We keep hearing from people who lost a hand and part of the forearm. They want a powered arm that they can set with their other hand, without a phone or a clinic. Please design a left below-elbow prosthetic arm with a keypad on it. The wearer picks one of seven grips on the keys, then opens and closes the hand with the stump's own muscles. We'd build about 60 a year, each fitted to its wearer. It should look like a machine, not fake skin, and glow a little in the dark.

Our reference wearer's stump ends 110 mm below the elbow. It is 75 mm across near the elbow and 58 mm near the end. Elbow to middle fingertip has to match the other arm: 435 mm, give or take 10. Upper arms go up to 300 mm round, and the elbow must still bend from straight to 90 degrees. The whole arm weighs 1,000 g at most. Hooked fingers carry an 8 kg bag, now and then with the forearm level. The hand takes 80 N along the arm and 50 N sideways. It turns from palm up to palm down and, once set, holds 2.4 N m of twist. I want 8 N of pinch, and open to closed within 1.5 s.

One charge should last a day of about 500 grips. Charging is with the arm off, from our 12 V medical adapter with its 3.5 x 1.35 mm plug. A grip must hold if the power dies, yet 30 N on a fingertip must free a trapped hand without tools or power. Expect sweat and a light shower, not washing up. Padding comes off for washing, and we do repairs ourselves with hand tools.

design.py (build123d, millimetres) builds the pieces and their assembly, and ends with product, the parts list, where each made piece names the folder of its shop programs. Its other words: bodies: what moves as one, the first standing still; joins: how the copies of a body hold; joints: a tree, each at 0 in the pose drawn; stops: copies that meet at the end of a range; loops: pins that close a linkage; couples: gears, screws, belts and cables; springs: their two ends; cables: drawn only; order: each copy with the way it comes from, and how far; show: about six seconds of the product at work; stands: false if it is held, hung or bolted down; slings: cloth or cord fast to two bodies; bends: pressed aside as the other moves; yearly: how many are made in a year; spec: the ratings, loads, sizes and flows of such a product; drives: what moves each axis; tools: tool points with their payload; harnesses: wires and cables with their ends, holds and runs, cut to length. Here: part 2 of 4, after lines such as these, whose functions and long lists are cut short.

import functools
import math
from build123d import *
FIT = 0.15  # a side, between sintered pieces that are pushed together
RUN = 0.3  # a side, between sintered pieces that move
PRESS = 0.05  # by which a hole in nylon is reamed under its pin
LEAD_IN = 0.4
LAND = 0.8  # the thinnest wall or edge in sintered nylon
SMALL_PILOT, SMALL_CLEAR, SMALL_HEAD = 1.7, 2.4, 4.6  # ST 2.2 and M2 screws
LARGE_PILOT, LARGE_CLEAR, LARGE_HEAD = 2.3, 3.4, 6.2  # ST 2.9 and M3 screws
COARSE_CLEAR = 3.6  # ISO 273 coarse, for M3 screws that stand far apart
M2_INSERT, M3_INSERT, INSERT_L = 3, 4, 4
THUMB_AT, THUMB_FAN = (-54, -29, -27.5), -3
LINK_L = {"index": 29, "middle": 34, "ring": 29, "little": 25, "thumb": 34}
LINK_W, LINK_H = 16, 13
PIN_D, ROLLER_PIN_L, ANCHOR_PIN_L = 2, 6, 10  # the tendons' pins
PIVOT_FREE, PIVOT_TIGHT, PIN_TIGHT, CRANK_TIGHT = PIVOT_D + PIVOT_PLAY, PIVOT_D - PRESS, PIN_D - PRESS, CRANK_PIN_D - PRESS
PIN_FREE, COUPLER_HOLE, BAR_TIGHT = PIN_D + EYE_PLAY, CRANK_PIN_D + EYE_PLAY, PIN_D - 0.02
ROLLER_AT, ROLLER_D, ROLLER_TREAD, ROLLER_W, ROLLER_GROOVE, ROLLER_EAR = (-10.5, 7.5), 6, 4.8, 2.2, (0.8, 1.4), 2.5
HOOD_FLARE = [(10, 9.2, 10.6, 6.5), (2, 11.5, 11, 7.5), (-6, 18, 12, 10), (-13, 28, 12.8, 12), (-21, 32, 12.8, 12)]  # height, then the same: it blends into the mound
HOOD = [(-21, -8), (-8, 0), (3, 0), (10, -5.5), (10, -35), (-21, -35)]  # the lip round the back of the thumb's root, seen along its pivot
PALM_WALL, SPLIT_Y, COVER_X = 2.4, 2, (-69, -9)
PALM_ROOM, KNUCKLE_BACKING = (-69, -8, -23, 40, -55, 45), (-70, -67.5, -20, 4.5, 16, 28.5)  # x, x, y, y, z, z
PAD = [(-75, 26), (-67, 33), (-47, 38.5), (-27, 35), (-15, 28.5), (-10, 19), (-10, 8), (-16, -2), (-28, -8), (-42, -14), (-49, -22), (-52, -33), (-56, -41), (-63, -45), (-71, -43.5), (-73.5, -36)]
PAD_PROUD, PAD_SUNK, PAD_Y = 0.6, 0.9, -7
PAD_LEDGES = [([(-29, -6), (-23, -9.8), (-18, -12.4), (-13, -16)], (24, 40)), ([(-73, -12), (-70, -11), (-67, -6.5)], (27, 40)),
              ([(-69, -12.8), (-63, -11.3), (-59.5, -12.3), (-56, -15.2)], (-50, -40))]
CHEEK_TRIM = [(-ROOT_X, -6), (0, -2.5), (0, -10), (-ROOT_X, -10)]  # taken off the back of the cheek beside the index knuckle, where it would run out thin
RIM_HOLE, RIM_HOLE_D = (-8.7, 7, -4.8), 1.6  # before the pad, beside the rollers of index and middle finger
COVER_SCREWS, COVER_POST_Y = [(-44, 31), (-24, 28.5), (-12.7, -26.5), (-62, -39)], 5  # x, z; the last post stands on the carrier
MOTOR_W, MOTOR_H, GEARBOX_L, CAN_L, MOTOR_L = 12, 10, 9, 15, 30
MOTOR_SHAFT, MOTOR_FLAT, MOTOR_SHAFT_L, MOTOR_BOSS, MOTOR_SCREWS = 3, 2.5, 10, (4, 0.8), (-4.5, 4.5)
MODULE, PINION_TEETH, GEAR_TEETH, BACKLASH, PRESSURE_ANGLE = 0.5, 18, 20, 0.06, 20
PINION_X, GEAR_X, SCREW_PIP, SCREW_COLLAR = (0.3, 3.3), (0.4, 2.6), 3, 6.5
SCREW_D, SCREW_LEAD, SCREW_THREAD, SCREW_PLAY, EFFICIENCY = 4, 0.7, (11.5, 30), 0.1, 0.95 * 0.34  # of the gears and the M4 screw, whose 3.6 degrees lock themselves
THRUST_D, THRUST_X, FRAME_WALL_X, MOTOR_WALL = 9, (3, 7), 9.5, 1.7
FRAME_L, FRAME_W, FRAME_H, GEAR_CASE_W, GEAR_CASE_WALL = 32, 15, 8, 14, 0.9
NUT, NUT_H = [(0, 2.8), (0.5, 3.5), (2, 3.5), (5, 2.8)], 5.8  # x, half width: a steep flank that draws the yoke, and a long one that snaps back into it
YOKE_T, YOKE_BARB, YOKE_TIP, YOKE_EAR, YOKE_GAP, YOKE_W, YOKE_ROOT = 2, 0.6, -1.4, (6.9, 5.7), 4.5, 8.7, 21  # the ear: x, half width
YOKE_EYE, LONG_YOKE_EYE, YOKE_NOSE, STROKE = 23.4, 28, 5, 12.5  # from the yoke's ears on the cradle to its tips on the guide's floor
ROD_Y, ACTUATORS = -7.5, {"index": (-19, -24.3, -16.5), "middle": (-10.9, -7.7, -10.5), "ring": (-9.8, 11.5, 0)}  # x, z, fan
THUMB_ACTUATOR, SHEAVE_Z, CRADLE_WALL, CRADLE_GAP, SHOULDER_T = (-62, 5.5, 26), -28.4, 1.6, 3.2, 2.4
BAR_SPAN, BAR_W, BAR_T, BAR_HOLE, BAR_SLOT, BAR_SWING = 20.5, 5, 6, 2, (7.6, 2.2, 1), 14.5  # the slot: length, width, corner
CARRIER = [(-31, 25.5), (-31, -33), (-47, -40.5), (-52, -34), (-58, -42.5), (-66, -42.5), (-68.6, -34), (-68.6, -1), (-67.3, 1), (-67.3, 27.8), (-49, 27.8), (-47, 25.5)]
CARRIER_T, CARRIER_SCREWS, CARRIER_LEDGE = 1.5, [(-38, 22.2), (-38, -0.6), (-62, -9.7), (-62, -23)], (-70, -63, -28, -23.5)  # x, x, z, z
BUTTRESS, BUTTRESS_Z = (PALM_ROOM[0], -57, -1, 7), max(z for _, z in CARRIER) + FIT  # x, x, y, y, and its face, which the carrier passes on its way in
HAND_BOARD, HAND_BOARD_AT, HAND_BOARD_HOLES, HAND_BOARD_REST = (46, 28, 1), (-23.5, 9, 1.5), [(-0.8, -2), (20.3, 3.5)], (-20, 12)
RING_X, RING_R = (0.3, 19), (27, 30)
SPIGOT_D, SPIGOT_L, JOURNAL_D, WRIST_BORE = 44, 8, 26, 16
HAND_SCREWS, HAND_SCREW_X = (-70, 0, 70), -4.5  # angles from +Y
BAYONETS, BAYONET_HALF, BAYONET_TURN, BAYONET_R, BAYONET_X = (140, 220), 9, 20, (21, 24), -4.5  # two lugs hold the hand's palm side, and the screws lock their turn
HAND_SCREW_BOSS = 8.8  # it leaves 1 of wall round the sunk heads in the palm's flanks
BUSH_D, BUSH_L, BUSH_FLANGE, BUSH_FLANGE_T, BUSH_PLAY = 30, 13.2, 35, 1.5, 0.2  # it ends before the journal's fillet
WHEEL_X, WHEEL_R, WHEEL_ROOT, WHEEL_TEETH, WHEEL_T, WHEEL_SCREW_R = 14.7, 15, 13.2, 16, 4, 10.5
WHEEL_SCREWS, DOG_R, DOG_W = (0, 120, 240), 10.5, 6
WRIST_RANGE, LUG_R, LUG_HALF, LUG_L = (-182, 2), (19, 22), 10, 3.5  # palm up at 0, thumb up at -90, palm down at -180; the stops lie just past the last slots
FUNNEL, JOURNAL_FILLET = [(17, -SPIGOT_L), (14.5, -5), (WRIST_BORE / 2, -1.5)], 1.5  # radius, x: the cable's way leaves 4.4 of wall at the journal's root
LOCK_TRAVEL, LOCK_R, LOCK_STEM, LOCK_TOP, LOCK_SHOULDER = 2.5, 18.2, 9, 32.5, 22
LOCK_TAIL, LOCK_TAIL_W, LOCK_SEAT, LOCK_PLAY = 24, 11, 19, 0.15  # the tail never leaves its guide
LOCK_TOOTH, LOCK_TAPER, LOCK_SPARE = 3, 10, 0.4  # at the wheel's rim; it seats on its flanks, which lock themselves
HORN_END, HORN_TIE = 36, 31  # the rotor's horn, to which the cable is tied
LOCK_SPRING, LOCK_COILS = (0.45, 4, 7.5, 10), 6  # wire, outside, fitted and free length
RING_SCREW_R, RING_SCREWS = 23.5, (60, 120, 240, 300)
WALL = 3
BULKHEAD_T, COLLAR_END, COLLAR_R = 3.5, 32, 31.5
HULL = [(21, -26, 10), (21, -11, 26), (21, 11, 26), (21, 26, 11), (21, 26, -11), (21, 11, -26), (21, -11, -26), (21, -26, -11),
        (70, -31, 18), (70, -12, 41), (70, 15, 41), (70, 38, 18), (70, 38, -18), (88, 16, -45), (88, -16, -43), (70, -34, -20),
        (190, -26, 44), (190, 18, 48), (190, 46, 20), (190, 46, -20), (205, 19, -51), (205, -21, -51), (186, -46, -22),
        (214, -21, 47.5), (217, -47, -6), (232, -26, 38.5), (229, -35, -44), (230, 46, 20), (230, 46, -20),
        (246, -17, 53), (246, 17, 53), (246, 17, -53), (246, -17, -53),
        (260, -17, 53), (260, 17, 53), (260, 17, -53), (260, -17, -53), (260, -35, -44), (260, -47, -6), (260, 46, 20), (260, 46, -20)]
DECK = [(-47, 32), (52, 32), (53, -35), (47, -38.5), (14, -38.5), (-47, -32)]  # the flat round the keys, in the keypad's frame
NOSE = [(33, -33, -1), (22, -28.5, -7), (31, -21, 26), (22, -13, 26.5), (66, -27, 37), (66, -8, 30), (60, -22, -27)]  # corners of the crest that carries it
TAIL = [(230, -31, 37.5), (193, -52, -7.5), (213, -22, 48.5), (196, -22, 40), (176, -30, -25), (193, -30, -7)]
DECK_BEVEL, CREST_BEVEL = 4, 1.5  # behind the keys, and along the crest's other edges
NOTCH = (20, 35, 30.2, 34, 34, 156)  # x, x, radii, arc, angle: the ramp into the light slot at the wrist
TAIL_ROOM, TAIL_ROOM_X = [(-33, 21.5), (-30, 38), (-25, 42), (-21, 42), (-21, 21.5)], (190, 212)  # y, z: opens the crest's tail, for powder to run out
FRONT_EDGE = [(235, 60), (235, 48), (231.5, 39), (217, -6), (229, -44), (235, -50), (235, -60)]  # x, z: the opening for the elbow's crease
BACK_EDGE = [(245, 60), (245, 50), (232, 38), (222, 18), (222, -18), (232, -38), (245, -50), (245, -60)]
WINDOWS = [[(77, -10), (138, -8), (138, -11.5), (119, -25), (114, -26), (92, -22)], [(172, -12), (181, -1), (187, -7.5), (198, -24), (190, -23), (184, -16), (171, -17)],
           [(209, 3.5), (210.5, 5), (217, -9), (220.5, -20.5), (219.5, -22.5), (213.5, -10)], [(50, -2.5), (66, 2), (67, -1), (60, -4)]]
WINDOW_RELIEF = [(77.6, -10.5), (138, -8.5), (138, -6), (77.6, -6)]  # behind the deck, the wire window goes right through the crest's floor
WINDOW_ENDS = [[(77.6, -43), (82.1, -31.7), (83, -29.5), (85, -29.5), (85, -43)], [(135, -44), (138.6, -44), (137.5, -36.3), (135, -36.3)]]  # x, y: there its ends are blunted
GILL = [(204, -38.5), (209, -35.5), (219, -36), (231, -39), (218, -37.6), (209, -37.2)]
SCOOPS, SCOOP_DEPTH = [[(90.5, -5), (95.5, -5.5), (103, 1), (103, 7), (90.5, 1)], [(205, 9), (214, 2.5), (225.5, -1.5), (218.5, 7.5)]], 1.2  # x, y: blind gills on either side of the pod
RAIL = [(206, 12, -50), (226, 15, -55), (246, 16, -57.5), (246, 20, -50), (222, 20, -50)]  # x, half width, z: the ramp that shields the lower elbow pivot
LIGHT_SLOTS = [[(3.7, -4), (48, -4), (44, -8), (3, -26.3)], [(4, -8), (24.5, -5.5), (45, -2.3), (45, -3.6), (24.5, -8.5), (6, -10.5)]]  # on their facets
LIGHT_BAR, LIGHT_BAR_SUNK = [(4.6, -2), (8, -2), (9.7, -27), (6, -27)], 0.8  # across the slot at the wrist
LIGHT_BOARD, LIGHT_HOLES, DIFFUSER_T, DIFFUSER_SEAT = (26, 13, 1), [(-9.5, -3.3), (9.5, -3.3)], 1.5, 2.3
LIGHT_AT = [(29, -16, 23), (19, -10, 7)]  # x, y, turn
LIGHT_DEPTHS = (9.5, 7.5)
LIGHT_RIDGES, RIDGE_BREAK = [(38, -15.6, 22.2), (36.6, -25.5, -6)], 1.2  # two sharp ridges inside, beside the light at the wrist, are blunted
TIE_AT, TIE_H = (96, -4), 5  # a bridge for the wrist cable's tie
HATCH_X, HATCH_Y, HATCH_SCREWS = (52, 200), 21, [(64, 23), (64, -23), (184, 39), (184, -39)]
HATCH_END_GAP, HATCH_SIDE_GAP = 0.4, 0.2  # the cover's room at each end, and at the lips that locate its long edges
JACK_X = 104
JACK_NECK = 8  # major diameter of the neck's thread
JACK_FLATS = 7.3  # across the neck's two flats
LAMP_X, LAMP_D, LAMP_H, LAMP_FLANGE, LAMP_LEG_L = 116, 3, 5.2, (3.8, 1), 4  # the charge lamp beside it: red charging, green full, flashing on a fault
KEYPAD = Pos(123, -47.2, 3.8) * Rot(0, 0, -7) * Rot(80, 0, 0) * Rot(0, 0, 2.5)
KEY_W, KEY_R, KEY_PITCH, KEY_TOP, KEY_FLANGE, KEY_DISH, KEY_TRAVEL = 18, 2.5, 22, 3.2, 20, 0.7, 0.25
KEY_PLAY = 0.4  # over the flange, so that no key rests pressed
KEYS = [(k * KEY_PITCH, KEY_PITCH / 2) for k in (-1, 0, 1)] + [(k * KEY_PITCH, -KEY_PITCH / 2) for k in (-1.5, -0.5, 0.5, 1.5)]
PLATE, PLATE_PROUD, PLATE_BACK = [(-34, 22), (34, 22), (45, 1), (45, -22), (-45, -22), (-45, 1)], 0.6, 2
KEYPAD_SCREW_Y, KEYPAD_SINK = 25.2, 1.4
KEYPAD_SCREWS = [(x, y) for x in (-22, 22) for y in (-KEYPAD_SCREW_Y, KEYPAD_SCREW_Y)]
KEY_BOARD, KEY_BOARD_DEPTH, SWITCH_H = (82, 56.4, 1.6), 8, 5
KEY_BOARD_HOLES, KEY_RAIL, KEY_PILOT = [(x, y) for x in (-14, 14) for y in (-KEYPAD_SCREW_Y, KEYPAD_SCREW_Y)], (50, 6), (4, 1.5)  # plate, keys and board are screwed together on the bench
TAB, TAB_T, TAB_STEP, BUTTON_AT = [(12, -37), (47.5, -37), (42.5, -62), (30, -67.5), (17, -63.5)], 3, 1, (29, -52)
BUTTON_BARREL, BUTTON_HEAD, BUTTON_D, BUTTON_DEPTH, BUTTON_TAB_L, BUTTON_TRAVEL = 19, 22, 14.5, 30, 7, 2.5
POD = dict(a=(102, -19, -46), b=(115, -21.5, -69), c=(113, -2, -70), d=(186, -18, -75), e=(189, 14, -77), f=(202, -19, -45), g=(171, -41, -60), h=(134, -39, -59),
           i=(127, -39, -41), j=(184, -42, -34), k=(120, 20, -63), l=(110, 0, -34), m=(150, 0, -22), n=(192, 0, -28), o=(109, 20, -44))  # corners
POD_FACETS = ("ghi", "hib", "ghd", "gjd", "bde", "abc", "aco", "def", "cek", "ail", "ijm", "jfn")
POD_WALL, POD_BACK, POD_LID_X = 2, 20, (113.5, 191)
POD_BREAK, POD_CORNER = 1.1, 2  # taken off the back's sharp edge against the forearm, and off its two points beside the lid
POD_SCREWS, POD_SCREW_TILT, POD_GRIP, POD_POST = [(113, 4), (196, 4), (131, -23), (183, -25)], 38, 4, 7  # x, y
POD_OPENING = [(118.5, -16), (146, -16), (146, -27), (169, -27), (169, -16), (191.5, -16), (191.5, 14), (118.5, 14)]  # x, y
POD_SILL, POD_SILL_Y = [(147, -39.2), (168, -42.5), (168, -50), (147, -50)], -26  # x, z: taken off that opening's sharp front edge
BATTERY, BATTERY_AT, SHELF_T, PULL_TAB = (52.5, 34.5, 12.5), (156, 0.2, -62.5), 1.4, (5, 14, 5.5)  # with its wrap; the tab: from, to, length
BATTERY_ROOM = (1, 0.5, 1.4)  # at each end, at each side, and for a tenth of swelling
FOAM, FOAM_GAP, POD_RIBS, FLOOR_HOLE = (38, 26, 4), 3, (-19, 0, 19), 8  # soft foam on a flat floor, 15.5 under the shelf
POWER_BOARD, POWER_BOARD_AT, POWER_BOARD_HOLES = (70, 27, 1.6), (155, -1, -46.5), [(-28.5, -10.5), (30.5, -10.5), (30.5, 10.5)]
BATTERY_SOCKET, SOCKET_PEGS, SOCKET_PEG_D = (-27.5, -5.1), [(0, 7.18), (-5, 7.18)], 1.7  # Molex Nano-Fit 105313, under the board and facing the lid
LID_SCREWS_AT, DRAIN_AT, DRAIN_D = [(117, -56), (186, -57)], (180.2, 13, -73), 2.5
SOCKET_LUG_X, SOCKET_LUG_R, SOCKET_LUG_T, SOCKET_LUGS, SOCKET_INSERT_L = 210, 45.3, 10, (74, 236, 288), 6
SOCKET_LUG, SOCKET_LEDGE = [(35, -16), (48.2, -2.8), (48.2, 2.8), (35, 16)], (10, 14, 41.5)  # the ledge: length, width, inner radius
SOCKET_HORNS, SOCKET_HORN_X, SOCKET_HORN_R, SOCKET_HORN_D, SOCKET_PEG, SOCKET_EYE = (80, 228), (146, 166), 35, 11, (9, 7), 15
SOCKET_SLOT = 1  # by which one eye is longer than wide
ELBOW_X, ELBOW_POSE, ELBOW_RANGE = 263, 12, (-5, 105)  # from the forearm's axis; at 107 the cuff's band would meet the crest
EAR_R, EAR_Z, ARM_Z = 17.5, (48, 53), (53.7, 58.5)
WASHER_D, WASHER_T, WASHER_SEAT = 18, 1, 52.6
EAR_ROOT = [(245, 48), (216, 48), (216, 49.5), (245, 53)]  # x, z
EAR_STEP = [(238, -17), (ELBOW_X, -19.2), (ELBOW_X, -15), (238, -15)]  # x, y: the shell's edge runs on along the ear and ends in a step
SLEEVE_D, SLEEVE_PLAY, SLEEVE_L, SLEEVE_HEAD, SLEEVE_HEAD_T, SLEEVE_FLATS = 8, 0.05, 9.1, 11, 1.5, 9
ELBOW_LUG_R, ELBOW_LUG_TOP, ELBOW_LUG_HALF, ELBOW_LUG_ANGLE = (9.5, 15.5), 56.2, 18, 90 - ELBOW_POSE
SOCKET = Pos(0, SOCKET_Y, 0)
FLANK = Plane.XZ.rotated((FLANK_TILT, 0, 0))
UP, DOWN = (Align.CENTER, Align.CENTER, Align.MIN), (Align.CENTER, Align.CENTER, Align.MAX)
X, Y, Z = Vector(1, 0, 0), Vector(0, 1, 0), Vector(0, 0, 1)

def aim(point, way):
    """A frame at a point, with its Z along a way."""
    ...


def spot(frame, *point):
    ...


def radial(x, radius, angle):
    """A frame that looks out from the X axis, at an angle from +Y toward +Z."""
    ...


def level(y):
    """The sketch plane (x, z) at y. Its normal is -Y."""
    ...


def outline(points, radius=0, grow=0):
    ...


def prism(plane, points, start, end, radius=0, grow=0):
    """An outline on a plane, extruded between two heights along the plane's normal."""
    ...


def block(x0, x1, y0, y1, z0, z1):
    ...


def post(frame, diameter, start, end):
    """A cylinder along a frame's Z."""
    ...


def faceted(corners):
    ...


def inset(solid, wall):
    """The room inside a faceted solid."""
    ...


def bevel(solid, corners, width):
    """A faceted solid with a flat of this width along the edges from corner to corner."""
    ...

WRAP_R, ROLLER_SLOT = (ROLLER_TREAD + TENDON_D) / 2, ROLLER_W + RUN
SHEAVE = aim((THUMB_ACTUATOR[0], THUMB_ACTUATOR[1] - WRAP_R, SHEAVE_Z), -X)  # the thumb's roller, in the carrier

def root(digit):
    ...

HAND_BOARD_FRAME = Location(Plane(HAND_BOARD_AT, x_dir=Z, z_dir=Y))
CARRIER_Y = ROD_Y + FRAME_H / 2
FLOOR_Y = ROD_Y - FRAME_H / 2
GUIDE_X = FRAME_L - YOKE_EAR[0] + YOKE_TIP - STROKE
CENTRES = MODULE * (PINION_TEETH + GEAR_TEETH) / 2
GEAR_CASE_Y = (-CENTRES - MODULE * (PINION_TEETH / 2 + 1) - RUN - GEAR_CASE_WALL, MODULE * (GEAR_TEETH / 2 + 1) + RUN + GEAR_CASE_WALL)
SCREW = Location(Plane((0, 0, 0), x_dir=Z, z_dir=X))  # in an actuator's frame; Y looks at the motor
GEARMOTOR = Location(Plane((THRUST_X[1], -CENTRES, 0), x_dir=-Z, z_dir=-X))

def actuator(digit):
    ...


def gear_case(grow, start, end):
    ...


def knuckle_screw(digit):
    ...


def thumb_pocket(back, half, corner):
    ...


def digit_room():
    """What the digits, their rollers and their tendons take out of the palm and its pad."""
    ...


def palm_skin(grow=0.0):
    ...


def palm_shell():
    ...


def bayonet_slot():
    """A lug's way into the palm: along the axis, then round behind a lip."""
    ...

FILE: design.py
def make_palm():
    side, cradle = FRAME_W / 2 + FIT, FRAME_W / 2 + CRADLE_WALL
    with BuildPart(mode=Mode.PRIVATE) as hood:
        for height, *sizes in HOOD_FLARE:
            with BuildSketch(Plane.YZ.offset(height)):
                add(outline(*thumb_pocket(*sizes)))
        loft()
        add(prism(Plane.XY, HOOD, -20, 20), mode=Mode.INTERSECT)
    with BuildPart(mode=Mode.PRIVATE) as inside:
        for digit in ACTUATORS:  # cradles: the shoulders bear the tendon's pull and stop the yoke; the back wall shuts the gears in and backs the screw
            add(actuator(digit) * block(FRAME_L - 2, FRAME_L + SHOULDER_T, -FRAME_H / 2, 18, -cradle, cradle))
            add([actuator(digit) * wall for wall in (gear_case(0, -CRADLE_WALL, 0), block(-CRADLE_WALL - RUN, 4, 0, 18, -cradle, cradle))])
        add(block(THUMB_AT[0] - 11, THUMB_AT[0] + 10, THUMB_AT[1], FLOOR_Y, THUMB_AT[2] - 12, THUMB_AT[2] + 12))
        add(block(*CARRIER_LEDGE[:2], -26, CARRIER_Y, *CARRIER_LEDGE[2:]))  # bears the pull on the thumb's roller
        add(block(*KNUCKLE_BACKING))
        add([post(radial(HAND_SCREW_X, SPIGOT_D / 2 + RUN, a), HAND_SCREW_BOSS, 0, 12) for a in HAND_SCREWS if a])
        for x, z in CARRIER_SCREWS:
            add(post(aim((x, 0, z), Y), 5.4, -26, CARRIER_Y))
        for x, y in HAND_BOARD_HOLES:
            add(post(HAND_BOARD_FRAME * Pos(x, y), 4.8, -35, 0))
        add(post(HAND_BOARD_FRAME * Pos(HAND_BOARD_REST), 3, -35, 0))
        for x, z in COVER_SCREWS[:-1]:
            with BuildSketch(level(COVER_POST_Y)):
                with Locations((x, z)):
                    Circle(3)
            extrude(amount=COVER_POST_Y + 1)
            with BuildSketch(level(SPLIT_Y)):
                with Locations((x, z + math.copysign(5, z))):
                    Rectangle(7, 10)
            extrude(amount=4)
        add(palm_skin(-1.4), mode=Mode.INTERSECT)
    with BuildPart(mode=Mode.PRIVATE) as buttress:  # behind the carrier's back wall, it bears the thrust of the thumb's screw as it opens
        add(block(*BUTTRESS, BUTTRESS_Z, 40))
        chamfer(buttress.edges().group_by(Axis.Z)[0].sort_by(Axis.Y)[-1], LEAD_IN)
        add(palm_skin(-1.4), mode=Mode.INTERSECT)
        add(block(*COVER_X, SPLIT_Y, 40, 0, 60) - palm_skin(-PALM_WALL - RUN), mode=Mode.SUBTRACT)
    with BuildPart() as palm:
        add(palm_shell())
        add(block(*COVER_X, SPLIT_Y, 40, -60, 60), mode=Mode.SUBTRACT)
        add([inside.part, root("thumb") * hood.part - palm_skin(-1.8)])
        add(pad_zone(FIT) - palm_skin(-PAD_SUNK - 0.1), mode=Mode.SUBTRACT)
        cuts = [*digit_room(), root("index") * prism(Plane.XY, CHEEK_TRIM, -LINK_W, 0), actuator("thumb") * gear_case(FIT, -2 * CRADLE_WALL, FRAME_WALL_X + CRADLE_WALL)]
        cuts += [post(root(digit) * aim(RIM_HOLE, Y), RIM_HOLE_D, 0, LINK_H) for digit in ("index", "middle")]
        for digit in ACTUATORS:
            cuts += [actuator(digit) * cut for cut in (
                gear_case(FIT, -0.1, FRAME_WALL_X + FIT), block(FRAME_WALL_X - FIT, FRAME_L, -22, FRAME_H / 2, -side, side),
                block(FRAME_L, FRAME_L + SHOULDER_T + RUN, -8, YOKE_T / 2 + RUN, -YOKE_W / 2 - RUN, YOKE_W / 2 + RUN),
                block(-CRADLE_WALL - RUN, 0, -22, MOTOR_SHAFT / 2 + RUN - CENTRES, -MOTOR_SHAFT / 2 - RUN, MOTOR_SHAFT / 2 + RUN))]
        cuts += [actuator("index") * block(-0.1, FRAME_WALL_X, -1, CRADLE_GAP, 0, cradle)]  # this cradle's side is open where the middle finger's gear case passes it
        for digit in LINK_L:
            cuts += [post(knuckle_screw(digit), SMALL_CLEAR, -5, 0), post(knuckle_screw(digit), SMALL_HEAD, 0, 13)]
        cuts += [post(aim((x, CARRIER_Y, z), Y), SMALL_PILOT, -6.5, 1) for x, z in CARRIER_SCREWS]
        cuts += [post(HAND_BOARD_FRAME * Pos(x, y), SMALL_PILOT, -7, 1) for x, y in HAND_BOARD_HOLES]
        cuts += [post(aim((x, COVER_POST_Y, z), Y), M2_INSERT, -INSERT_L - 1, 1) for x, z in COVER_SCREWS[:-1]]
        add(cuts, mode=Mode.SUBTRACT)
        add(buttress.part)
        with BuildSketch(Plane.YZ):  # the rotor's seat
            Circle(SPIGOT_D / 2 + FIT)
        extrude(amount=-SPIGOT_L, mode=Mode.SUBTRACT)
        add([WRIST * Rot(0, 0, a) * bayonet_slot() for a in BAYONETS], mode=Mode.SUBTRACT)
        with Locations(*[radial(HAND_SCREW_X, RING_R[0] - 1.2, a) for a in HAND_SCREWS]):
            CounterSinkHole(LARGE_CLEAR / 2, 3.36, 12, 90)
    return palm.part


def pad_zone(grow):
    with BuildPart(mode=Mode.PRIVATE) as zone:
        with BuildSketch(level(PAD_Y + grow)):
            with BuildLine():
                Spline(*PAD)
                Line(PAD[-1], PAD[0])
            make_face()
            if grow:
                offset(amount=grow)
        extrude(amount=50, dir=-Y)
        for course, span in PAD_LEDGES:
            add(prism(Plane.XY, [*course, (course[-1][0], 0), (course[0][0], 0)], span[0] + grow, span[1] - grow, grow=-grow), mode=Mode.SUBTRACT)
    return zone.solids()[0]


def make_palm_pad():
    with BuildPart() as pad:
        add(palm_skin(PAD_PROUD) & pad_zone(0))
        add(palm_skin(-PAD_SUNK), mode=Mode.SUBTRACT)
        add(digit_room(), mode=Mode.SUBTRACT)
    return pad.part


def make_back_cover():
    with BuildPart() as cover:
        add(palm_shell() & block(COVER_X[0] + FIT, COVER_X[1] - FIT, SPLIT_Y + 0.05, 40, -60, 60))
        for x, z in COVER_SCREWS:
            seat = aim((x, COVER_POST_Y, z), Y)
            with BuildSketch(level(COVER_POST_Y), mode=Mode.PRIVATE) as boss:
                with Locations((x, z + math.copysign(4, z))):
                    SlotCenterToCenter(8, 7, rotation=90)
            add(Solid.extrude(boss.sketch.face(), Y * 20) & palm_skin(-1.4))
            add([post(seat, 6.4, -4, 0), post(seat, SMALL_CLEAR, 0, 3), post(seat, SMALL_HEAD, 2, 20)], mode=Mode.SUBTRACT)
        add(actuator("index") * gear_case(RUN, -CRADLE_WALL - RUN, 0), mode=Mode.SUBTRACT)
        # a rib holds the thumb's actuator in its cradle, and stops the yoke's upper ear
        rib = [(FRAME_WALL_X + 1, 20), (FRAME_WALL_X + 1, FRAME_W / 2), (FRAME_L, FRAME_W / 2), (FRAME_L, YOKE_W / 2 + RUN), (FRAME_L + SHOULDER_T, YOKE_W / 2 + RUN), (FRAME_L + SHOULDER_T, 20)]
        add(actuator("thumb") * prism(level(0), rib, -YOKE_T, YOKE_T) & palm_skin(-1.4))
    return cover.part


def make_carrier():
    top, thumb, half = CARRIER_Y + CARRIER_T, actuator("thumb"), FRAME_H / 2 + CRADLE_WALL
    floor, sheave = -FRAME_W / 2, THUMB_ACTUATOR[2] - SHEAVE_Z
    post_x, post_z = COVER_SCREWS[-1]
    with BuildPart() as carrier:
        add(prism(level(top), CARRIER, 0, CARRIER_T, 1))  # it lies on the three frames' edges, beside their motors
        add([actuator(digit) * block(0, THRUST_X[1] + MOTOR_L + RUN, -20, 0, -MOTOR_W / 2 - RUN - 4 * (digit == "index"), MOTOR_W / 2 + RUN) for digit in ACTUATORS], mode=Mode.SUBTRACT)
        # two walls take the thumb tendon's pull from its actuator's shoulder to its roller; a back wall shuts the gears in and backs the screw
        add([thumb * wall for wall in (block(FRAME_L - 8, FRAME_L, 0, half, floor, 1.5), block(FRAME_L, sheave + 4, -half, half, floor, 1.5),
                                       block(FRAME_WALL_X + 1, FRAME_L, -half, 0, floor, floor + 1.2),
                                       block(-CRADLE_WALL, 0, -CENTRES - 3, FRAME_H / 2, floor, 0), gear_case(-GEAR_CASE_WALL, -CRADLE_WALL, 0))])
        with BuildSketch(level(COVER_POST_Y)):  # they run on into the cover's fourth post
            add(outline([(post_x + side * wide, z) for side in (1, -1) for wide, z in ((half, SHEAVE_Z - 4), (3, post_z - 3))[::side]]))
        extrude(amount=COVER_POST_Y - top)
        add(post(aim((post_x, COVER_POST_Y, post_z), Y), M2_INSERT, -INSERT_L - 1, 0), mode=Mode.SUBTRACT)
        add([thumb * cut for cut in (block(-0.1, FRAME_WALL_X, *GEAR_CASE_Y, floor, -floor), block(0, FRAME_L, -FRAME_H / 2 - FIT, FRAME_H / 2 + FIT, floor, -floor),
                                     block(FRAME_L - RUN, THRUST_X[1] + MOTOR_L + RUN, -8, -FRAME_H / 2 - FIT, floor + 1.2, -floor),
                                     block(-CRADLE_WALL, 0, -CENTRES - MOTOR_SHAFT / 2 - RUN, MOTOR_SHAFT / 2 + RUN - CENTRES, -MOTOR_SHAFT / 2 - RUN, -floor),
                                     block(FRAME_L + 1.4, sheave - ROLLER_D / 2, -SMALL_HEAD / 2, SMALL_HEAD / 2, floor, half),
                                     block(FRAME_L, sheave, -ROLLER_SLOT / 2, ROLLER_SLOT / 2, -YOKE_W / 2 - RUN, half),
                                     block(sheave - ROLLER_D, sheave + 4, -ROLLER_SLOT / 2, ROLLER_SLOT / 2, floor, half),
                                     block(sheave + WRAP_R - 1, sheave + 4, -2, 2.5, floor - CARRIER_T, floor + 2))], mode=Mode.SUBTRACT)
        add([post(aim((x, top, z), Y), SMALL_CLEAR, -CARRIER_T, 0) for x, z in CARRIER_SCREWS], mode=Mode.SUBTRACT)
        add([post(SHEAVE, PIN_TIGHT, -half, half), post(SHEAVE, PIN_D + 1, ROLLER_PIN_L / 2, half)], mode=Mode.SUBTRACT)
    return carrier.part


def make_actuator_frame():
    with BuildPart() as frame:
        add([gear_case(0, 0, FRAME_WALL_X), block(FRAME_WALL_X, GUIDE_X, -FRAME_H / 2, FRAME_H / 2, -FRAME_W / 2, FRAME_W / 2)])
        with BuildSketch(Plane.YZ.offset(GUIDE_X)):  # the guide keeps the nut from turning, and leaves the yoke's arms room to spread
            Rectangle(FRAME_H, FRAME_W)
            Rectangle(NUT_H + 2 * FIT, 2 * (NUT[1][1] + RUN), mode=Mode.SUBTRACT)
            Rectangle(YOKE_T + 2 * RUN, 2 * (YOKE_EAR[1] + YOKE_BARB + RUN), mode=Mode.SUBTRACT)
        extrude(amount=FRAME_L - GUIDE_X)
        add(block(THRUST_X[1], FRAME_L, -20, -FRAME_H / 2, -MOTOR_W / 2 - FIT, MOTOR_W / 2 + FIT), mode=Mode.SUBTRACT)
        with BuildSketch(Plane.YZ):
            for y, teeth in ((0, GEAR_TEETH), (-CENTRES, PINION_TEETH)):
                with Locations((y, 0)):
                    Circle(MODULE * (teeth / 2 + 1) + RUN)
        extrude(amount=PINION_X[1] + RUN, mode=Mode.SUBTRACT)
        add([post(SCREW, THRUST_D + 2 * FIT, 0, THRUST_X[1]), post(SCREW, SCREW_D + SCREW_PLAY, 0, GUIDE_X), post(GEARMOTOR, MOTOR_BOSS[0] + SCREW_PLAY, 0, THRUST_X[1])], mode=Mode.SUBTRACT)
        with Locations(*[GEARMOTOR * Pos(x, 0, THRUST_X[1]) for x in MOTOR_SCREWS]):
            CounterBoreHole(0.9, 1.65, THRUST_X[1] - MOTOR_WALL, THRUST_X[1])  # M1.6
    return frame.part


def toothed(teeth):
    """An involute spur wheel's outline, with a tooth on +X."""
    pitch, angle = MODULE * teeth / 2, math.radians(PRESSURE_ANGLE)
    base, tip, foot = pitch * math.cos(angle), pitch + MODULE, pitch - 1.25 * MODULE
    involute = lambda a: math.tan(a) - a
    half = lambda r: math.degrees((math.pi * MODULE / 2 - BACKLASH) / (2 * pitch) + involute(angle) - involute(math.acos(min(base / r, 1))))
    on = lambda k, side, r: Vector(r, 0).rotate(Axis.Z, 360 * k / teeth + side * half(r))
    with BuildSketch(mode=Mode.PRIVATE) as wheel:
        with BuildLine():
            for k in range(teeth):
                for side in (-1, 1):
                    Line(on(k, side, foot), on(k, side, base))
                    ThreePointArc(*(on(k, side, r) for r in (base, pitch, tip)))
                RadiusArc(on(k, -1, tip), on(k, 1, tip), -tip)
                RadiusArc(on(k, 1, foot), on(k + 1, -1, foot), -foot)
        make_face()
    return wheel.sketch_local


def make_lead_screw():
    with BuildPart() as screw:
        with BuildSketch(Plane.XY.offset(GEAR_X[0])):
            add(toothed(GEAR_TEETH))
        extrude(amount=GEAR_X[1] - GEAR_X[0])
        add([post(Pos(), SCREW_PIP, 0, GEAR_X[0]), post(Pos(), SCREW_COLLAR, GEAR_X[1], THRUST_X[0]), post(Pos(), SCREW_D, THRUST_X[0], SCREW_THREAD[1])])
        chamfer(screw.edges().sort_by(Axis.Z)[-1], LEAD_IN)
    return screw.part


def make_lead_nut():
    with BuildPart() as lead_nut:
        extrude(outline(NUT + [(x, -half) for x, half in reversed(NUT)]), amount=NUT_H / 2, both=True)
        add(post(SCREW, SCREW_D, 0, NUT[-1][0]), mode=Mode.SUBTRACT)
    return lead_nut.part


def make_yoke(eye=YOKE_EYE):
    """Its barbs hold behind the nut up to about 180 N. A finger that is snagged or prised open pulls them off; opening the hand fully snaps the nut back in."""
    (_, heel), (ridge_x, ridge), _, (front, _) = NUT
    flank = lambda half: (ridge_x * (half - heel) / (ridge - heel), half)
    barb, arm = ridge - YOKE_BARB, YOKE_ROOT - YOKE_GAP / 2
    half = [(eye + YOKE_NOSE / 2, 1), (eye + 1, YOKE_NOSE / 2), *[(YOKE_EYE + 1, YOKE_NOSE / 2)] * (eye > YOKE_EYE), (YOKE_EYE + 1 - (YOKE_W - YOKE_NOSE) / 2, YOKE_W / 2),
            (YOKE_EAR[0], YOKE_W / 2), YOKE_EAR, (YOKE_TIP, YOKE_EAR[1]),
            (YOKE_TIP, barb + LEAD_IN), (YOKE_TIP + 2 * LEAD_IN, barb), flank(barb), flank(ridge + FIT), (front + FIT, ridge + FIT), (front + FIT, YOKE_GAP / 2), (arm, YOKE_GAP / 2)]
    with BuildPart() as yoke:
        with BuildSketch():
            add(outline(half + [(x, -y) for x, y in reversed(half)]))
            with Locations((arm, 0)):
                Circle(YOKE_GAP / 2, mode=Mode.SUBTRACT)
        extrude(amount=YOKE_T)
        if eye == YOKE_EYE:  # a tendon is hitched through it
            with Locations(Pos(eye, 0, YOKE_T), Pos(eye, 0) * Rot(180, 0, 0)):
                CounterSinkHole(BAR_HOLE / 2, BAR_HOLE / 2 + LEAD_IN, YOKE_T, 90)
        else:  # the balance bar's pin turns in it
            add(post(Pos(eye, 0), PIN_FREE, 0, YOKE_T), mode=Mode.SUBTRACT)
    return yoke.part


def make_long_yoke():
    return make_yoke(LONG_YOKE_EYE)


def make_balance_bar():
    with BuildPart() as bar:
        Box(BAR_SPAN + BAR_W, BAR_T, BAR_W)
        with BuildSketch():  # the yoke's nose goes through it; its ends stop the swing
            RectangleRounded(*BAR_SLOT)
        extrude(amount=BAR_W, both=True, mode=Mode.SUBTRACT)
        add(post(aim((0, 0, 0), Y), BAR_TIGHT, -BAR_T, BAR_T), mode=Mode.SUBTRACT)
        with Locations(*[aim((end * BAR_SPAN / 2, side * BAR_T / 2, 0), side * Y) for end in (1, -1) for side in (1, -1)]):  # a tendon's eye is hitched through each end
            CounterSinkHole(BAR_HOLE / 2, BAR_HOLE / 2 + LEAD_IN, BAR_T, 90)
    return bar.part


def bare_board(size, holes, corner=(1, 1)):
    with BuildPart() as board:
        with BuildSketch() as shape:
            Rectangle(size[0], size[1])
            chamfer(shape.vertices().group_by(Axis.Y)[-1], corner[0])
            chamfer(shape.vertices().group_by(Axis.Y)[0], corner[1])
            with Locations(*holes):
                Circle(SMALL_CLEAR / 2, mode=Mode.SUBTRACT)
        extrude(amount=size[2])
    return board.part


def make_hand_board():
    return bare_board(HAND_BOARD, HAND_BOARD_HOLES, (2, 1))


# ---------------------------------------------------------------- wrist: Z runs along the arm, X toward the back of the hand

WRIST = Location(Plane.YZ)


def sector(radii, start, end, half_angle):
    """Part of a ring about Z, centred on +X."""
    face = Plane.XZ * outline([(radii[0], start), (radii[1], start), (radii[1], end), (radii[0], end)]).faces()[0]
    return Solid.revolve(face, 2 * half_angle, Axis.Z).rotate(Axis.Z, -half_angle)


def make_wrist_ring():
    with BuildPart() as ring:
        with Locations((0, 0, RING_X[0])):
            Cone(*RING_R, RING_X[1] - RING_X[0], align=UP)
        chamfer(ring.edges().filter_by(GeomType.CIRCLE), 0.5)
        add(post(Pos(), BUSH_D, 0, WHEEL_X), mode=Mode.SUBTRACT)
        add(post(Pos(), BUSH_FLANGE + 2 * FIT, WHEEL_X - BUSH_FLANGE_T, WHEEL_X), mode=Mode.SUBTRACT)  # the hand hangs on this shoulder, by wheel and flange
        groove = sector((LUG_R[0] - RUN, LUG_R[1] + RUN), 0, LUG_L + 0.5, (WRIST_RANGE[1] - WRIST_RANGE[0]) / 2 + LUG_HALF)
        add(Rot(0, 0, sum(WRIST_RANGE) / 2) * groove, mode=Mode.SUBTRACT)  # its ends stop the hand
        with BuildSketch(Plane.XY.offset(WHEEL_X - 0.2)):  # the lock's pocket
            SlotCenterToCenter(2 * LOCK_TRAVEL, 2 * (LOCK_R + RUN))
            for x0, x1, width in ((-LOCK_TAIL - LOCK_TRAVEL, 0, LOCK_TAIL_W + LOCK_PLAY), (0, LOCK_SHOULDER + LOCK_SPARE, LOCK_STEM + 4 + 2 * RUN), (0, LOCK_TOP, LOCK_STEM + LOCK_PLAY)):
                with Locations(((x0 + x1) / 2, 0)):
                    Rectangle(x1 - x0, width)
        extrude(amount=10, mode=Mode.SUBTRACT)
        for angle in RING_SCREWS:  # each insert's boss is a pilot in the forearm
            seat = Rot(0, 0, angle) * Pos(RING_SCREW_R, 0, RING_X[1])
            add(post(seat, 7, 0, 1))
            add(post(seat, M3_INSERT, -6, 1), mode=Mode.SUBTRACT)
    return ring.part


def make_wrist_bush():
    with BuildPart() as bush:
        Cylinder(BUSH_FLANGE / 2, BUSH_FLANGE_T, align=UP)
        Cylinder((BUSH_D + PRESS) / 2, BUSH_L, align=UP)
        Hole((JOURNAL_D + BUSH_PLAY) / 2)
        chamfer(bush.edges().filter_by(GeomType.CIRCLE).group_by(Axis.Z)[-1], LEAD_IN)
    return bush.part


def make_wrist_rotor():
    with BuildPart() as rotor:
        with BuildSketch():
            Circle(SPIGOT_D / 2)
        extrude(amount=-SPIGOT_L)
        add([Rot(0, 0, a) * sector(BAYONET_R, -SPIGOT_L, BAYONET_X, BAYONET_HALF) for a in BAYONETS])
        chamfer(rotor.edges().filter_by(GeomType.LINE).filter_by(lambda edge: abs(edge.center().Z - BAYONET_X) < 0.01), LEAD_IN)
        chamfer(rotor.faces().sort_by(Axis.Z)[0].edges(), LEAD_IN)
        Cylinder(JOURNAL_D / 2, WHEEL_X, align=UP)
        chamfer(rotor.faces().sort_by(Axis.Z)[-1].edges(), LEAD_IN)
        fillet(rotor.edges().filter_by(GeomType.CIRCLE).filter_by(lambda edge: abs(edge.radius - JOURNAL_D / 2) < 0.01).sort_by(Axis.Z)[0], JOURNAL_FILLET)
        add(sector(LUG_R, 0, LUG_L, LUG_HALF))
        with BuildSketch(Plane.XY.offset(WHEEL_X)):  # dogs that turn the lock wheel
            with PolarLocations(DOG_R - 2, len(WHEEL_SCREWS), 180):
                Rectangle(4, DOG_W)
        extrude(amount=WHEEL_T - RUN)
        add(block(-DOG_R, 4 - DOG_R, -DOG_W / 2, DOG_W / 2, WHEEL_X, HORN_END))
        with Locations((-DOG_R, 0, HORN_TIE)):  # a waist for the tie
            with GridLocations(0, DOG_W, 1, 2):
                Box(10, 1.6, 3.5, mode=Mode.SUBTRACT)
        with BuildSketch(Plane.XZ):  # a funnel for the cable
            add(outline([(0, -SPIGOT_L), *FUNNEL, (WRIST_BORE / 2, HORN_END), (0, HORN_END)]))
        revolve(axis=Axis.Z, mode=Mode.SUBTRACT)
        with Locations((0, 0, WHEEL_X)):
            with PolarLocations(WHEEL_SCREW_R, len(WHEEL_SCREWS)):
                Hole(SMALL_PILOT / 2, 10)
        add([post(Rot(0, 0, a) * aim((SPIGOT_D / 2, 0, HAND_SCREW_X), X), M3_INSERT, -INSERT_L - 1, 1) for a in HAND_SCREWS], mode=Mode.SUBTRACT)
    return rotor.part


def lock_tooth(tip):
    flank = [(r, LOCK_TOOTH / 2 + (r - WHEEL_R) * math.tan(math.radians(LOCK_TAPER))) for r in (tip, WHEEL_R + 1)]
    return outline(flank + [(r, -half) for r, half in reversed(flank)])


def make_lock_wheel():
    with BuildPart() as wheel:
        with BuildSketch():
            Circle(WHEEL_R)
            Circle(WRIST_BORE / 2, mode=Mode.SUBTRACT)
            with PolarLocations(0, WHEEL_TEETH):
                add(lock_tooth(WHEEL_ROOT), mode=Mode.SUBTRACT)
            with PolarLocations(DOG_R - 2, len(WHEEL_SCREWS), 180):
                Rectangle(4 + 2 * FIT, DOG_W + 2 * FIT, mode=Mode.SUBTRACT)
        extrude(amount=WHEEL_T)
        with PolarLocations(WHEEL_SCREW_R, len(WHEEL_SCREWS)):
            Hole(SMALL_CLEAR / 2)
    return wheel.part


def make_wrist_lock():
    with BuildPart() as lock:
        with BuildSketch() as shape:
            with Locations((LOCK_TRAVEL / 2, 0)):
                SlotCenterToCenter(LOCK_TRAVEL, 2 * LOCK_R)
            Rectangle(LOCK_SHOULDER, LOCK_STEM + 4, align=(Align.MIN, Align.CENTER))
            Rectangle(LOCK_TAIL, LOCK_TAIL_W, align=(Align.MAX, Align.CENTER))
            chamfer(shape.vertices().group_by(Axis.X)[0], 2 * LEAD_IN)
            with Locations((-LOCK_SEAT, 0)):  # the spring's seat
                Rectangle(LOCK_TAIL, LOCK_SPRING[1] + 0.5, align=(Align.MAX, Align.CENTER), mode=Mode.SUBTRACT)
            with Locations((LOCK_TOP / 2, 0)):
                RectangleRounded(LOCK_TOP, LOCK_STEM, 1.5)  # the release button
            with Locations((LOCK_TRAVEL / 2, 0)):
                SlotCenterToCenter(LOCK_TRAVEL, 2 * WHEEL_R + 1, mode=Mode.SUBTRACT)
            add(lock_tooth(WHEEL_ROOT + LOCK_SPARE), rotation=180)
        extrude(amount=WHEEL_T)
    return lock.part


def make_lock_spring():
    wire, outside, fitted, _ = LOCK_SPRING
    return make_tube(outside, outside - 2 * wire, fitted)

# ---------------------------------------------------------------- forearm

DECK_CORNERS = [spot(KEYPAD, x, y) for x, y in DECK]
KEY_BOARD_FRAME = KEYPAD * Pos(0, 0, -KEY_BOARD_DEPTH) * Rot(180, 0, 0)  # its parts face inward, its switches outward
BUTTON = KEYPAD * Pos(*BUTTON_AT, -TAB_STEP)
POD_SCREW_WAY = Z.rotate(Axis.X, -POD_SCREW_TILT)
ELBOWS = [Location(Plane((ELBOW_X, 0, 0), x_dir=X, z_dir=side * Z)) for side in (1, -1)]


def facet(a, b, c):
    a, b, c = Vector(a), Vector(b), Vector(c)
    return Plane(a, x_dir=b - a, z_dir=(c - a).cross(b - a))


LIGHT_FACETS = [facet(NOSE[2], DECK_CORNERS[0], NOSE[0]), facet(DECK_CORNERS[1], TAIL[0], TAIL[1])]
LIGHT_FRAMES = [Location(plane) * Pos(x, y, -depth - LIGHT_BOARD[2]) * Rot(0, 0, turn) for plane, (x, y, turn), depth in zip(LIGHT_FACETS, LIGHT_AT, LIGHT_DEPTHS)]


@functools.cache
def hull(wall=0.0):
    return inset(hull(), wall) if wall else faceted(HULL)


@functools.cache
def crest(wall=0.0):
    return inset(crest(), wall) if wall else faceted(DECK_CORNERS + NOSE + TAIL)


def hatch_corners(wall, y):
    """The corners of the hull's section at y, this far under its skin, along the hatch."""
    return [Vector(corner) for corner in (hull(wall) & block(*HATCH_X, y, 60, -60, 60)).faces().sort_by(Axis.Y)[0].vertices()]


def hatch(gap=0.0):
    """The cover's room: a flat seat, with a lip at each side that meets the skin squarely."""
    return faceted([corner + rise * Vector(0, 1, math.copysign(1, corner.Z)) for corner in hatch_corners(LAND + gap, HATCH_Y) for rise in (0, 30)])


def on_hull(point, way):
    """Where a line from inside leaves the hull, and that facet's normal."""
    return max(hull().find_intersection_points(Axis(point, way)), key=lambda hit: hit[0].dot(way))


def pod_screws():
    return [aim(on_hull((x, y, 0), -Z)[0] + POD_SCREW_WAY * POD_GRIP, POD_SCREW_WAY) for x, y in POD_SCREWS]


def jack_seat(x=JACK_X):
    point, normal = on_hull((x, 6, 0), Z)
    return Location(Plane(point, x_dir=Y.cross(normal), z_dir=normal))


def tie_seat():
    point, normal = on_hull((*TIE_AT, 0), -Z)
    return Location(Plane(point, x_dir=normal.cross(Y), z_dir=-normal).offset(WALL))


def socket_screws():
    return [SOCKET * Rot(a, 0, 0) * aim((SOCKET_LUG_X + SOCKET_LUG_T, SOCKET_LUG_R, 0), X) for a in SOCKET_LUGS]


def socket_horns():
    """On each horn's end face, with Z toward the wrist and X outward."""
    return [SOCKET * Rot(a, 0, 0) * Location(Plane((SOCKET_HORN_X[0], SOCKET_HORN_R, 0), x_dir=Y, z_dir=-X)) for a in SOCKET_HORNS]


def make_forearm():
    deck, rail = Plane(KEYPAD), faceted([(x, side * y, z) for x, y, z in RAIL for side in (1, -1)])
    with BuildPart(mode=Mode.PRIVATE) as bosses:
        for x, z in HATCH_SCREWS:
            with BuildSketch(level(HATCH_Y)):
                with Locations((x, z + math.copysign(10, z))):
                    SlotCenterToCenter(20, 8, rotation=90)
            extrude(amount=6)
        for angle in SOCKET_LUGS:
            add(SOCKET * Rot(angle, 0, 0) * block(SOCKET_LUG_X - SOCKET_LEDGE[0], SOCKET_LUG_X, SOCKET_LEDGE[2], 60, -SOCKET_LEDGE[1] / 2, SOCKET_LEDGE[1] / 2))
        for horn in socket_horns():
            with BuildSketch(Plane(horn).offset(RUN)):
                with Locations((SOCKET_EYE / 2, 0)):
                    SlotCenterToCenter(SOCKET_EYE, SOCKET_EYE)
            extrude(amount=SOCKET_PEG[1])
        first, second = (spot(horn, 0, 0, RUN) for horn in socket_horns())
        with Locations(aim(second, X)):  # this eye locates the socket; the other is a slot that points at it
            CounterSinkHole(SOCKET_PEG[0] / 2 + FIT, SOCKET_PEG[0] / 2 + FIT + LEAD_IN, SOCKET_PEG[1], 90)
        for grow, depth, taper in ((0, SOCKET_PEG[1], 0), (LEAD_IN, 2 * LEAD_IN, 45)):
            with BuildSketch(Plane(first, x_dir=second - first, z_dir=-X)):
                SlotCenterToCenter(SOCKET_SLOT, SOCKET_PEG[0] + 2 * (FIT + grow))
            extrude(amount=depth, taper=taper, mode=Mode.SUBTRACT)
        add([post(seat, POD_POST + 2.5, -8, 0) for seat in pod_screws()])
        add(hull(1), mode=Mode.INTERSECT)
    with BuildPart() as shell:
        edges = [DECK_CORNERS[0], DECK_CORNERS[1], TAIL[2], TAIL[0], TAIL[1], DECK_CORNERS[2]]
        add([hull(), bevel(crest(), DECK_CORNERS[1:3], DECK_BEVEL) & bevel(crest(), edges, CREST_BEVEL)])
        with Locations(WRIST * Pos(0, 0, RING_X[1])):
            Cone(RING_R[1], COLLAR_R, COLLAR_END - RING_X[1], align=UP)
        add(post(WRIST, 2 * COLLAR_R, COLLAR_END, HATCH_X[0]))
        add([hull(WALL), crest(WALL)], mode=Mode.SUBTRACT)
        add(prism(Plane.YZ, TAIL_ROOM, *TAIL_ROOM_X), mode=Mode.SUBTRACT)
        add(post(WRIST, 2 * (RING_SCREW_R + 3.4), RING_X[1] + BULKHEAD_T, COLLAR_END - 1.5), mode=Mode.SUBTRACT)
        add(post(WRIST, 2 * WHEEL_ROOT + 1, 0, COLLAR_END), mode=Mode.SUBTRACT)
        for angle in RING_SCREWS:
            seat = WRIST * Rot(0, 0, angle) * Pos(RING_SCREW_R, 0, RING_X[1])
            add([post(seat, 7 + 2 * FIT, 0, 1), post(seat, LARGE_CLEAR, 0, 5), post(seat, LARGE_HEAD, BULKHEAD_T, 25)], mode=Mode.SUBTRACT)
        # the elbow's openings and ears
        add(rail - post(Pos(ELBOW_X, 0), 2 * EAR_R + 2, -70, -EAR_Z[1] + 1))
        add([prism(level(0), [*FRONT_EDGE, (300, -60), (300, 60)], EAR_R - 1, 70), prism(level(0), [*BACK_EDGE, (300, -60), (300, 60)], -70, EAR_R - 1)], mode=Mode.SUBTRACT)
        for side in (1, -1):
            with BuildSketch(Plane.XY.offset(side * EAR_Z[0])):
                with Locations((ELBOW_X, 0)):
                    Circle(EAR_R)
            extrude(amount=side * (EAR_Z[1] - EAR_Z[0]))
            add(prism(level(0), [(x, side * z) for x, z in EAR_ROOT + [(ELBOW_X, EAR_Z[1]), (ELBOW_X, EAR_Z[0])]], -EAR_R, EAR_R))
            add(prism(Plane.XY, EAR_STEP, side * EAR_Z[0], side * (EAR_Z[1] - 1)))
        add(Pos(ELBOW_X, 0) * Rot(0, 0, -ELBOW_RANGE[1] - 2) * block(0, 50, -EAR_R - 1, EAR_R, -70, -EAR_Z[1]), mode=Mode.SUBTRACT)
        for side, pivot in zip((1, -1), ELBOWS):
            with BuildSketch(Plane(pivot).offset(EAR_Z[0])):  # the sleeve's head is keyed in the ear
                Circle(SLEEVE_HEAD / 2 + FIT)
                Rectangle(SLEEVE_FLATS + 2 * FIT, 2 * SLEEVE_HEAD, mode=Mode.INTERSECT)
            extrude(amount=SLEEVE_HEAD_T, mode=Mode.SUBTRACT)
            add([post(pivot, SLEEVE_D, EAR_Z[0], 60), post(pivot, WASHER_D + 2 * FIT, WASHER_SEAT, 60)], mode=Mode.SUBTRACT)
            add(Pos(ELBOW_X, 0) * Rot(0, 0, ELBOW_LUG_ANGLE) * sector(ELBOW_LUG_R, side * EAR_Z[1], side * ELBOW_LUG_TOP, ELBOW_LUG_HALF))  # the stop
        # windows and light slots
        add([prism(FLANK, window, 25, 70, 0.4) for window in WINDOWS] + [prism(FLANK, GILL, 32, 60)], mode=Mode.SUBTRACT)
        add([prism(FLANK, WINDOW_RELIEF, 25, 70).split(deck.offset(-WALL), keep=Keep.BOTTOM), *(prism(Plane.XY, end, -31, -26) for end in WINDOW_ENDS)], mode=Mode.SUBTRACT)
        for plane, slot, frame, depth in zip(LIGHT_FACETS, LIGHT_SLOTS, LIGHT_FRAMES, LIGHT_DEPTHS):
            seats = [frame * Pos(x, y, LIGHT_BOARD[2]) for x, y in LIGHT_HOLES]
            add([post(seat, 5, 0, depth) & crest(1) for seat in seats])
            add([prism(plane, slot, -WALL, 4), prism(plane, slot, -depth - 4, -DIFFUSER_SEAT, grow=1 + FIT), *(post(seat, SMALL_PILOT, 0, 6) for seat in seats)], mode=Mode.SUBTRACT)
        chamfer([shell.edges().sort_by_distance(ridge)[0] for ridge in LIGHT_RIDGES], RIDGE_BREAK)
        add(band(*NOTCH), mode=Mode.SUBTRACT)
        add(prism(LIGHT_FACETS[0], LIGHT_BAR, -DIFFUSER_SEAT, -LIGHT_BAR_SUNK))
        add([prism(Plane.XY, scoop, -60, -40, 0.5) - [Pos(0, 0, SCOOP_DEPTH) * skin for skin in (hull(), rail)] for scoop in SCOOPS], mode=Mode.SUBTRACT)
        # keypad and button
        add(prism(deck.offset(-TAB_STEP), TAB, -TAB_T, 0, 1))
        add([prism(deck, PLATE, -6, 1, 1, FIT), post(BUTTON, BUTTON_BARREL + 0.2, -BUTTON_DEPTH, 1), post(BUTTON, 26.5, -TAB_T - 14, -TAB_T)], mode=Mode.SUBTRACT)
        for x, y in KEYPAD_SCREWS:
            add([post(KEYPAD * Pos(x, y), SMALL_CLEAR, -4, 0), post(KEYPAD * Pos(x, y), 4.2, -KEYPAD_SINK, 1)], mode=Mode.SUBTRACT)
        add([post(KEYPAD * Pos(x, y, -WALL), KEY_PILOT[0] + 2 * FIT, -1, KEY_PILOT[1] + FIT) for x, y in KEY_BOARD_HOLES], mode=Mode.SUBTRACT)
        # the far side
        mouth = faceted([corner + rise * Y for corner in hatch_corners(WALL, HATCH_Y - LAND) for rise in (-WALL, WALL)])
        add([hatch(), mouth, prism(Plane.XY, POD_OPENING, -60, -34, 2), prism(level(POD_SILL_Y), POD_SILL, 0, WALL)], mode=Mode.SUBTRACT)
        add([bosses.part, tie_seat() * (block(-5, 5, -2, 2, -1, TIE_H) - block(-2, 2, -2, 2, -1, TIE_H - 2))])
        add([post(aim((x, HATCH_Y, z), Y), M3_INSERT, -7, 0) for x, z in HATCH_SCREWS] + [post(seat, M3_INSERT, -SOCKET_LUG_T - SOCKET_INSERT_L - 1.5, 0) for seat in socket_screws()], mode=Mode.SUBTRACT)
        for seat in pod_screws():
            add(post(seat, POD_POST, -POD_GRIP, -0.5))  # a square seat that locates the pod's post
            add([post(seat, POD_POST + 2 * FIT, -9, -POD_GRIP), post(seat, LARGE_CLEAR, -POD_GRIP, 0), post(seat, LARGE_HEAD, 0, 8)], mode=Mode.SUBTRACT)
        add(post(jack_seat(), JACK_NECK + 0.2, -5, 1) & jack_seat() * block(-5, 5, -JACK_FLATS / 2 - FIT, JACK_FLATS / 2 + FIT, -5, 1), mode=Mode.SUBTRACT)
        add(post(jack_seat(LAMP_X), LAMP_D + FIT, -5, 1), mode=Mode.SUBTRACT)
    return shell.part


def make_forearm_cover():
    with BuildPart() as cover:
        add(hull() & block(HATCH_X[0] + HATCH_END_GAP, HATCH_X[1] - HATCH_END_GAP, HATCH_Y, 60, -60, 60))
        add(hull(WALL), mode=Mode.SUBTRACT)
        for x in (100, 150):  # ribs
            add((hull(1) & block(x, x + 2, HATCH_Y, 60, -60, 60)) - hull(6))
        for x, z in HATCH_SCREWS:
            seat = aim((x, HATCH_Y, z), Y)
            add(post(seat, 9.4, 0, 30) & hull(1))
            add([post(seat, COARSE_CLEAR, 0, 4), post(seat, LARGE_HEAD, 3.5, 30)], mode=Mode.SUBTRACT)
        add(hatch(HATCH_SIDE_GAP), mode=Mode.INTERSECT)
    return cover.part


def make_diffuser(slot=0):
    with BuildPart() as diffuser:
        extrude(outline(LIGHT_SLOTS[slot], grow=1), amount=DIFFUSER_T)
    return diffuser.part


def make_narrow_diffuser():
    return make_diffuser(1)


def make_light_board():
    return bare_board(LIGHT_BOARD, LIGHT_HOLES)


def make_key_plate():
    with BuildPart() as plate:
        add(prism(Plane.XY, PLATE, -WALL, PLATE_PROUD, 1))
        chamfer(plate.faces().sort_by(Axis.Z)[-1].edges(), 0.5)
        add(prism(Plane.XY, PLATE, -WALL - 1.5, -WALL, 1, 1.2))
        with BuildSketch(Plane.XY.offset(-WALL)):
            with GridLocations(0, 2 * KEYPAD_SCREW_Y, 1, 2):
                SlotOverall(*KEY_RAIL)
        extrude(amount=WALL - KEY_BOARD_DEPTH)
        with Locations(*[(x, y, -WALL) for x, y in KEY_BOARD_HOLES]):  # pilots in the shell
            Cone(KEY_PILOT[0] / 2, KEY_PILOT[0] / 2 - 0.2, KEY_PILOT[1], align=UP)
        with BuildSketch(Plane.XY.offset(-PLATE_BACK)):
            with Locations(*KEYS):
                RectangleRounded(KEY_W + 2 * RUN, KEY_W + 2 * RUN, KEY_R + RUN)
        extrude(amount=5, mode=Mode.SUBTRACT)
        with BuildSketch(Plane.XY.offset(KEY_PLAY - PLATE_BACK)):
            with Locations(*KEYS):
                RectangleRounded(KEY_FLANGE + 2 * RUN, KEY_FLANGE + 2 * RUN, KEY_R + RUN)
        extrude(amount=-5, mode=Mode.SUBTRACT)
        with Locations(*KEYPAD_SCREWS):
            Hole(M2_INSERT / 2)
        add([post(Pos(x, y, -KEY_BOARD_DEPTH), SMALL_PILOT, 0, 5.5) for x, y in KEY_BOARD_HOLES], mode=Mode.SUBTRACT)
    return plate.part


def make_keycap():
    dish = ((KEY_W / 2 - 1.3) ** 2 + KEY_DISH ** 2) / (2 * KEY_DISH)
    with BuildPart() as cap:
        with BuildSketch(Plane.XY.offset(-PLATE_BACK)):
            RectangleRounded(KEY_W, KEY_W, KEY_R)
        extrude(amount=PLATE_BACK + KEY_TOP)
        fillet(cap.faces().sort_by(Axis.Z)[-1].edges(), 0.9)
        with BuildSketch(Plane.XY.offset(-PLATE_BACK)):
            RectangleRounded(KEY_FLANGE, KEY_FLANGE, KEY_R)
        extrude(amount=PLATE_BACK + SWITCH_H - KEY_BOARD_DEPTH)
        with Locations(Pos(0, 0, KEY_TOP - KEY_DISH + dish) * Rot(90, 0, 0)):
            Sphere(dish, mode=Mode.SUBTRACT)
    return cap.part


def make_key_board():
    return bare_board(KEY_BOARD, KEY_BOARD_HOLES, (11, 15))


# ---------------------------------------------------------------- pod

LID_SCREWS = [aim((x, POD_BACK, z), Y) for x, z in LID_SCREWS_AT]


@functools.cache
def pod_hull(wall=0.0):
    pod = block(90, 220, -60, POD_BACK - wall, -90, -30)
    for corners in POD_FACETS:
        plane = facet(*(POD[c] for c in corners))
        plane = -plane if plane.to_local_coords(Vector(BATTERY_AT)).Z > 0 else plane
        pod = pod.split(plane.offset(-wall), keep=Keep.BOTTOM)
    return pod


def make_pod():
    x, y, z = BATTERY_AT
    length, width, height = BATTERY
    end, side, swell = BATTERY_ROOM
    lid_y, shelf, beam = POD_BACK - POD_WALL, z + height, (x + POD_RIBS[0] - 5, x + POD_RIBS[0] + 8)
    with BuildPart(mode=Mode.PRIVATE) as inside:
        for hole in POWER_BOARD_HOLES:  # the board's posts are the battery's end walls; its lead and plug lie in the open bay where the fourth would stand
            add(Pos(POWER_BOARD_AT) * Pos(hole) * block(-3.5, 3.5, -3, 3, -40, 0))
        add([block(at_x - 3, at_x + 3, lid_y - 8, lid_y, -80, at_z + 3.5) for at_x, at_z in LID_SCREWS_AT])
        floor, edge = z - FOAM_GAP, y + FOAM[1] / 2 + RUN
        add([block(x + POD_RIBS[0] - 1, x + POD_RIBS[-1] + 1, -19, edge, floor - SHELF_T, floor), *(block(x + rib - 1, x + rib + 1, -19, edge, -80, floor) for rib in POD_RIBS)])
        add([post(Pos(x + rib / 2, y, floor), FLOOR_HOLE, -SHELF_T, 0) for rib in POD_RIBS if rib], mode=Mode.SUBTRACT)  # powder runs out here
        add([block(x + rib - 1, x + rib + 1, -30, 0, -80, shelf if rib < 0 else z + 7) for rib in POD_RIBS if rib])
        # the foam presses the pack to a shelf, which keeps the board's pins off it; a beam props the shelf's free corner on the forearm
        add([block(*beam, -30, lid_y, shelf, shelf + SHELF_T), block(*beam, lid_y - 3.5, lid_y - LAND, shelf, -30) - hull(), block(beam[0], x + length / 2 + end + 1, -14.5, 12.5, shelf, shelf + SHELF_T)])
        add(pod_hull(1), mode=Mode.INTERSECT)
    with BuildPart() as pod:
        add(pod_hull())
        add(pod_hull(POD_WALL), mode=Mode.SUBTRACT)
        add([hull(), crest(), *(post(seat, POD_POST + 2 * FIT, -POD_GRIP, 0) for seat in pod_screws())], mode=Mode.SUBTRACT)
        add([post(seat, POD_POST, -30, -POD_GRIP) & pod_hull(1) for seat in pod_screws()])
        add(inside.part)
        add([block(*POD_LID_X, lid_y, 30, -90, -30), block(x - length / 2 - end, x + length / 2 + end, y - width / 2 - side, 30, z - swell, shelf)], mode=Mode.SUBTRACT)
        chamfer([face.edges().sort_by(Axis.Z)[-1] for face in pod.faces().group_by(Axis.Y)[-1]], POD_BREAK)
        chamfer([pod.edges().filter_by_position(Axis.X, at_x - 0.01, at_x + 0.01).filter_by_position(Axis.Y, lid_y + 0.01, POD_BACK).sort_by(Axis.Z)[0] for at_x in POD_LID_X], POD_CORNER)
        add([post(BUTTON, BUTTON_BARREL - 1.4, -BUTTON_DEPTH - 1, 0), post(aim(DRAIN_AT, Y - 2 * Z), DRAIN_D, -1, 6)], mode=Mode.SUBTRACT)
        add([post(seat, LARGE_PILOT, -10.5, 0) for seat in pod_screws()] + [post(seat, M2_INSERT, -POD_WALL - 5.5, 0) for seat in LID_SCREWS]
            + [post(Pos(POWER_BOARD_AT) * Pos(hole), SMALL_PILOT, -6, 0) for hole in POWER_BOARD_HOLES], mode=Mode.SUBTRACT)
    return pod.part


def make_pod_lid():
    with BuildPart() as lid:
        add(pod_hull() & block(POD_LID_X[0] + FIT, POD_LID_X[1] - FIT, POD_BACK - POD_WALL, 30, -90, -30))
        add(Pos(0, 0, -FIT) * hull(), mode=Mode.SUBTRACT)
        chamfer(lid.faces().sort_by(Axis.Y)[-1].edges().sort_by(Axis.Z)[-1], POD_BREAK)
        with Locations(*LID_SCREWS):
            CounterSinkHole(SMALL_CLEAR / 2, 2.24, POD_WALL, 90)
    return lid.part


def make_power_board():
    with BuildPart() as board:
        add(bare_board(POWER_BOARD, POWER_BOARD_HOLES))
        with Locations(BATTERY_SOCKET), Locations(*SOCKET_PEGS):
            Hole(SOCKET_PEG_D / 2)
    return board.part


def make_battery():
    with BuildPart() as pack:
        Box(*BATTERY, align=UP)
        fillet(pack.edges().filter_by(Axis.X), 2)
        add(block(*PULL_TAB[:2], BATTERY[1] / 2 - 1.5, BATTERY[1] / 2 - 1, -PULL_TAB[2], 2))
    return pack.part


def make_battery_foam():
    with BuildPart() as foam:
        with BuildSketch():
            RectangleRounded(FOAM[0], FOAM[1], 2)
        extrude(amount=FOAM[2])
    return foam.part
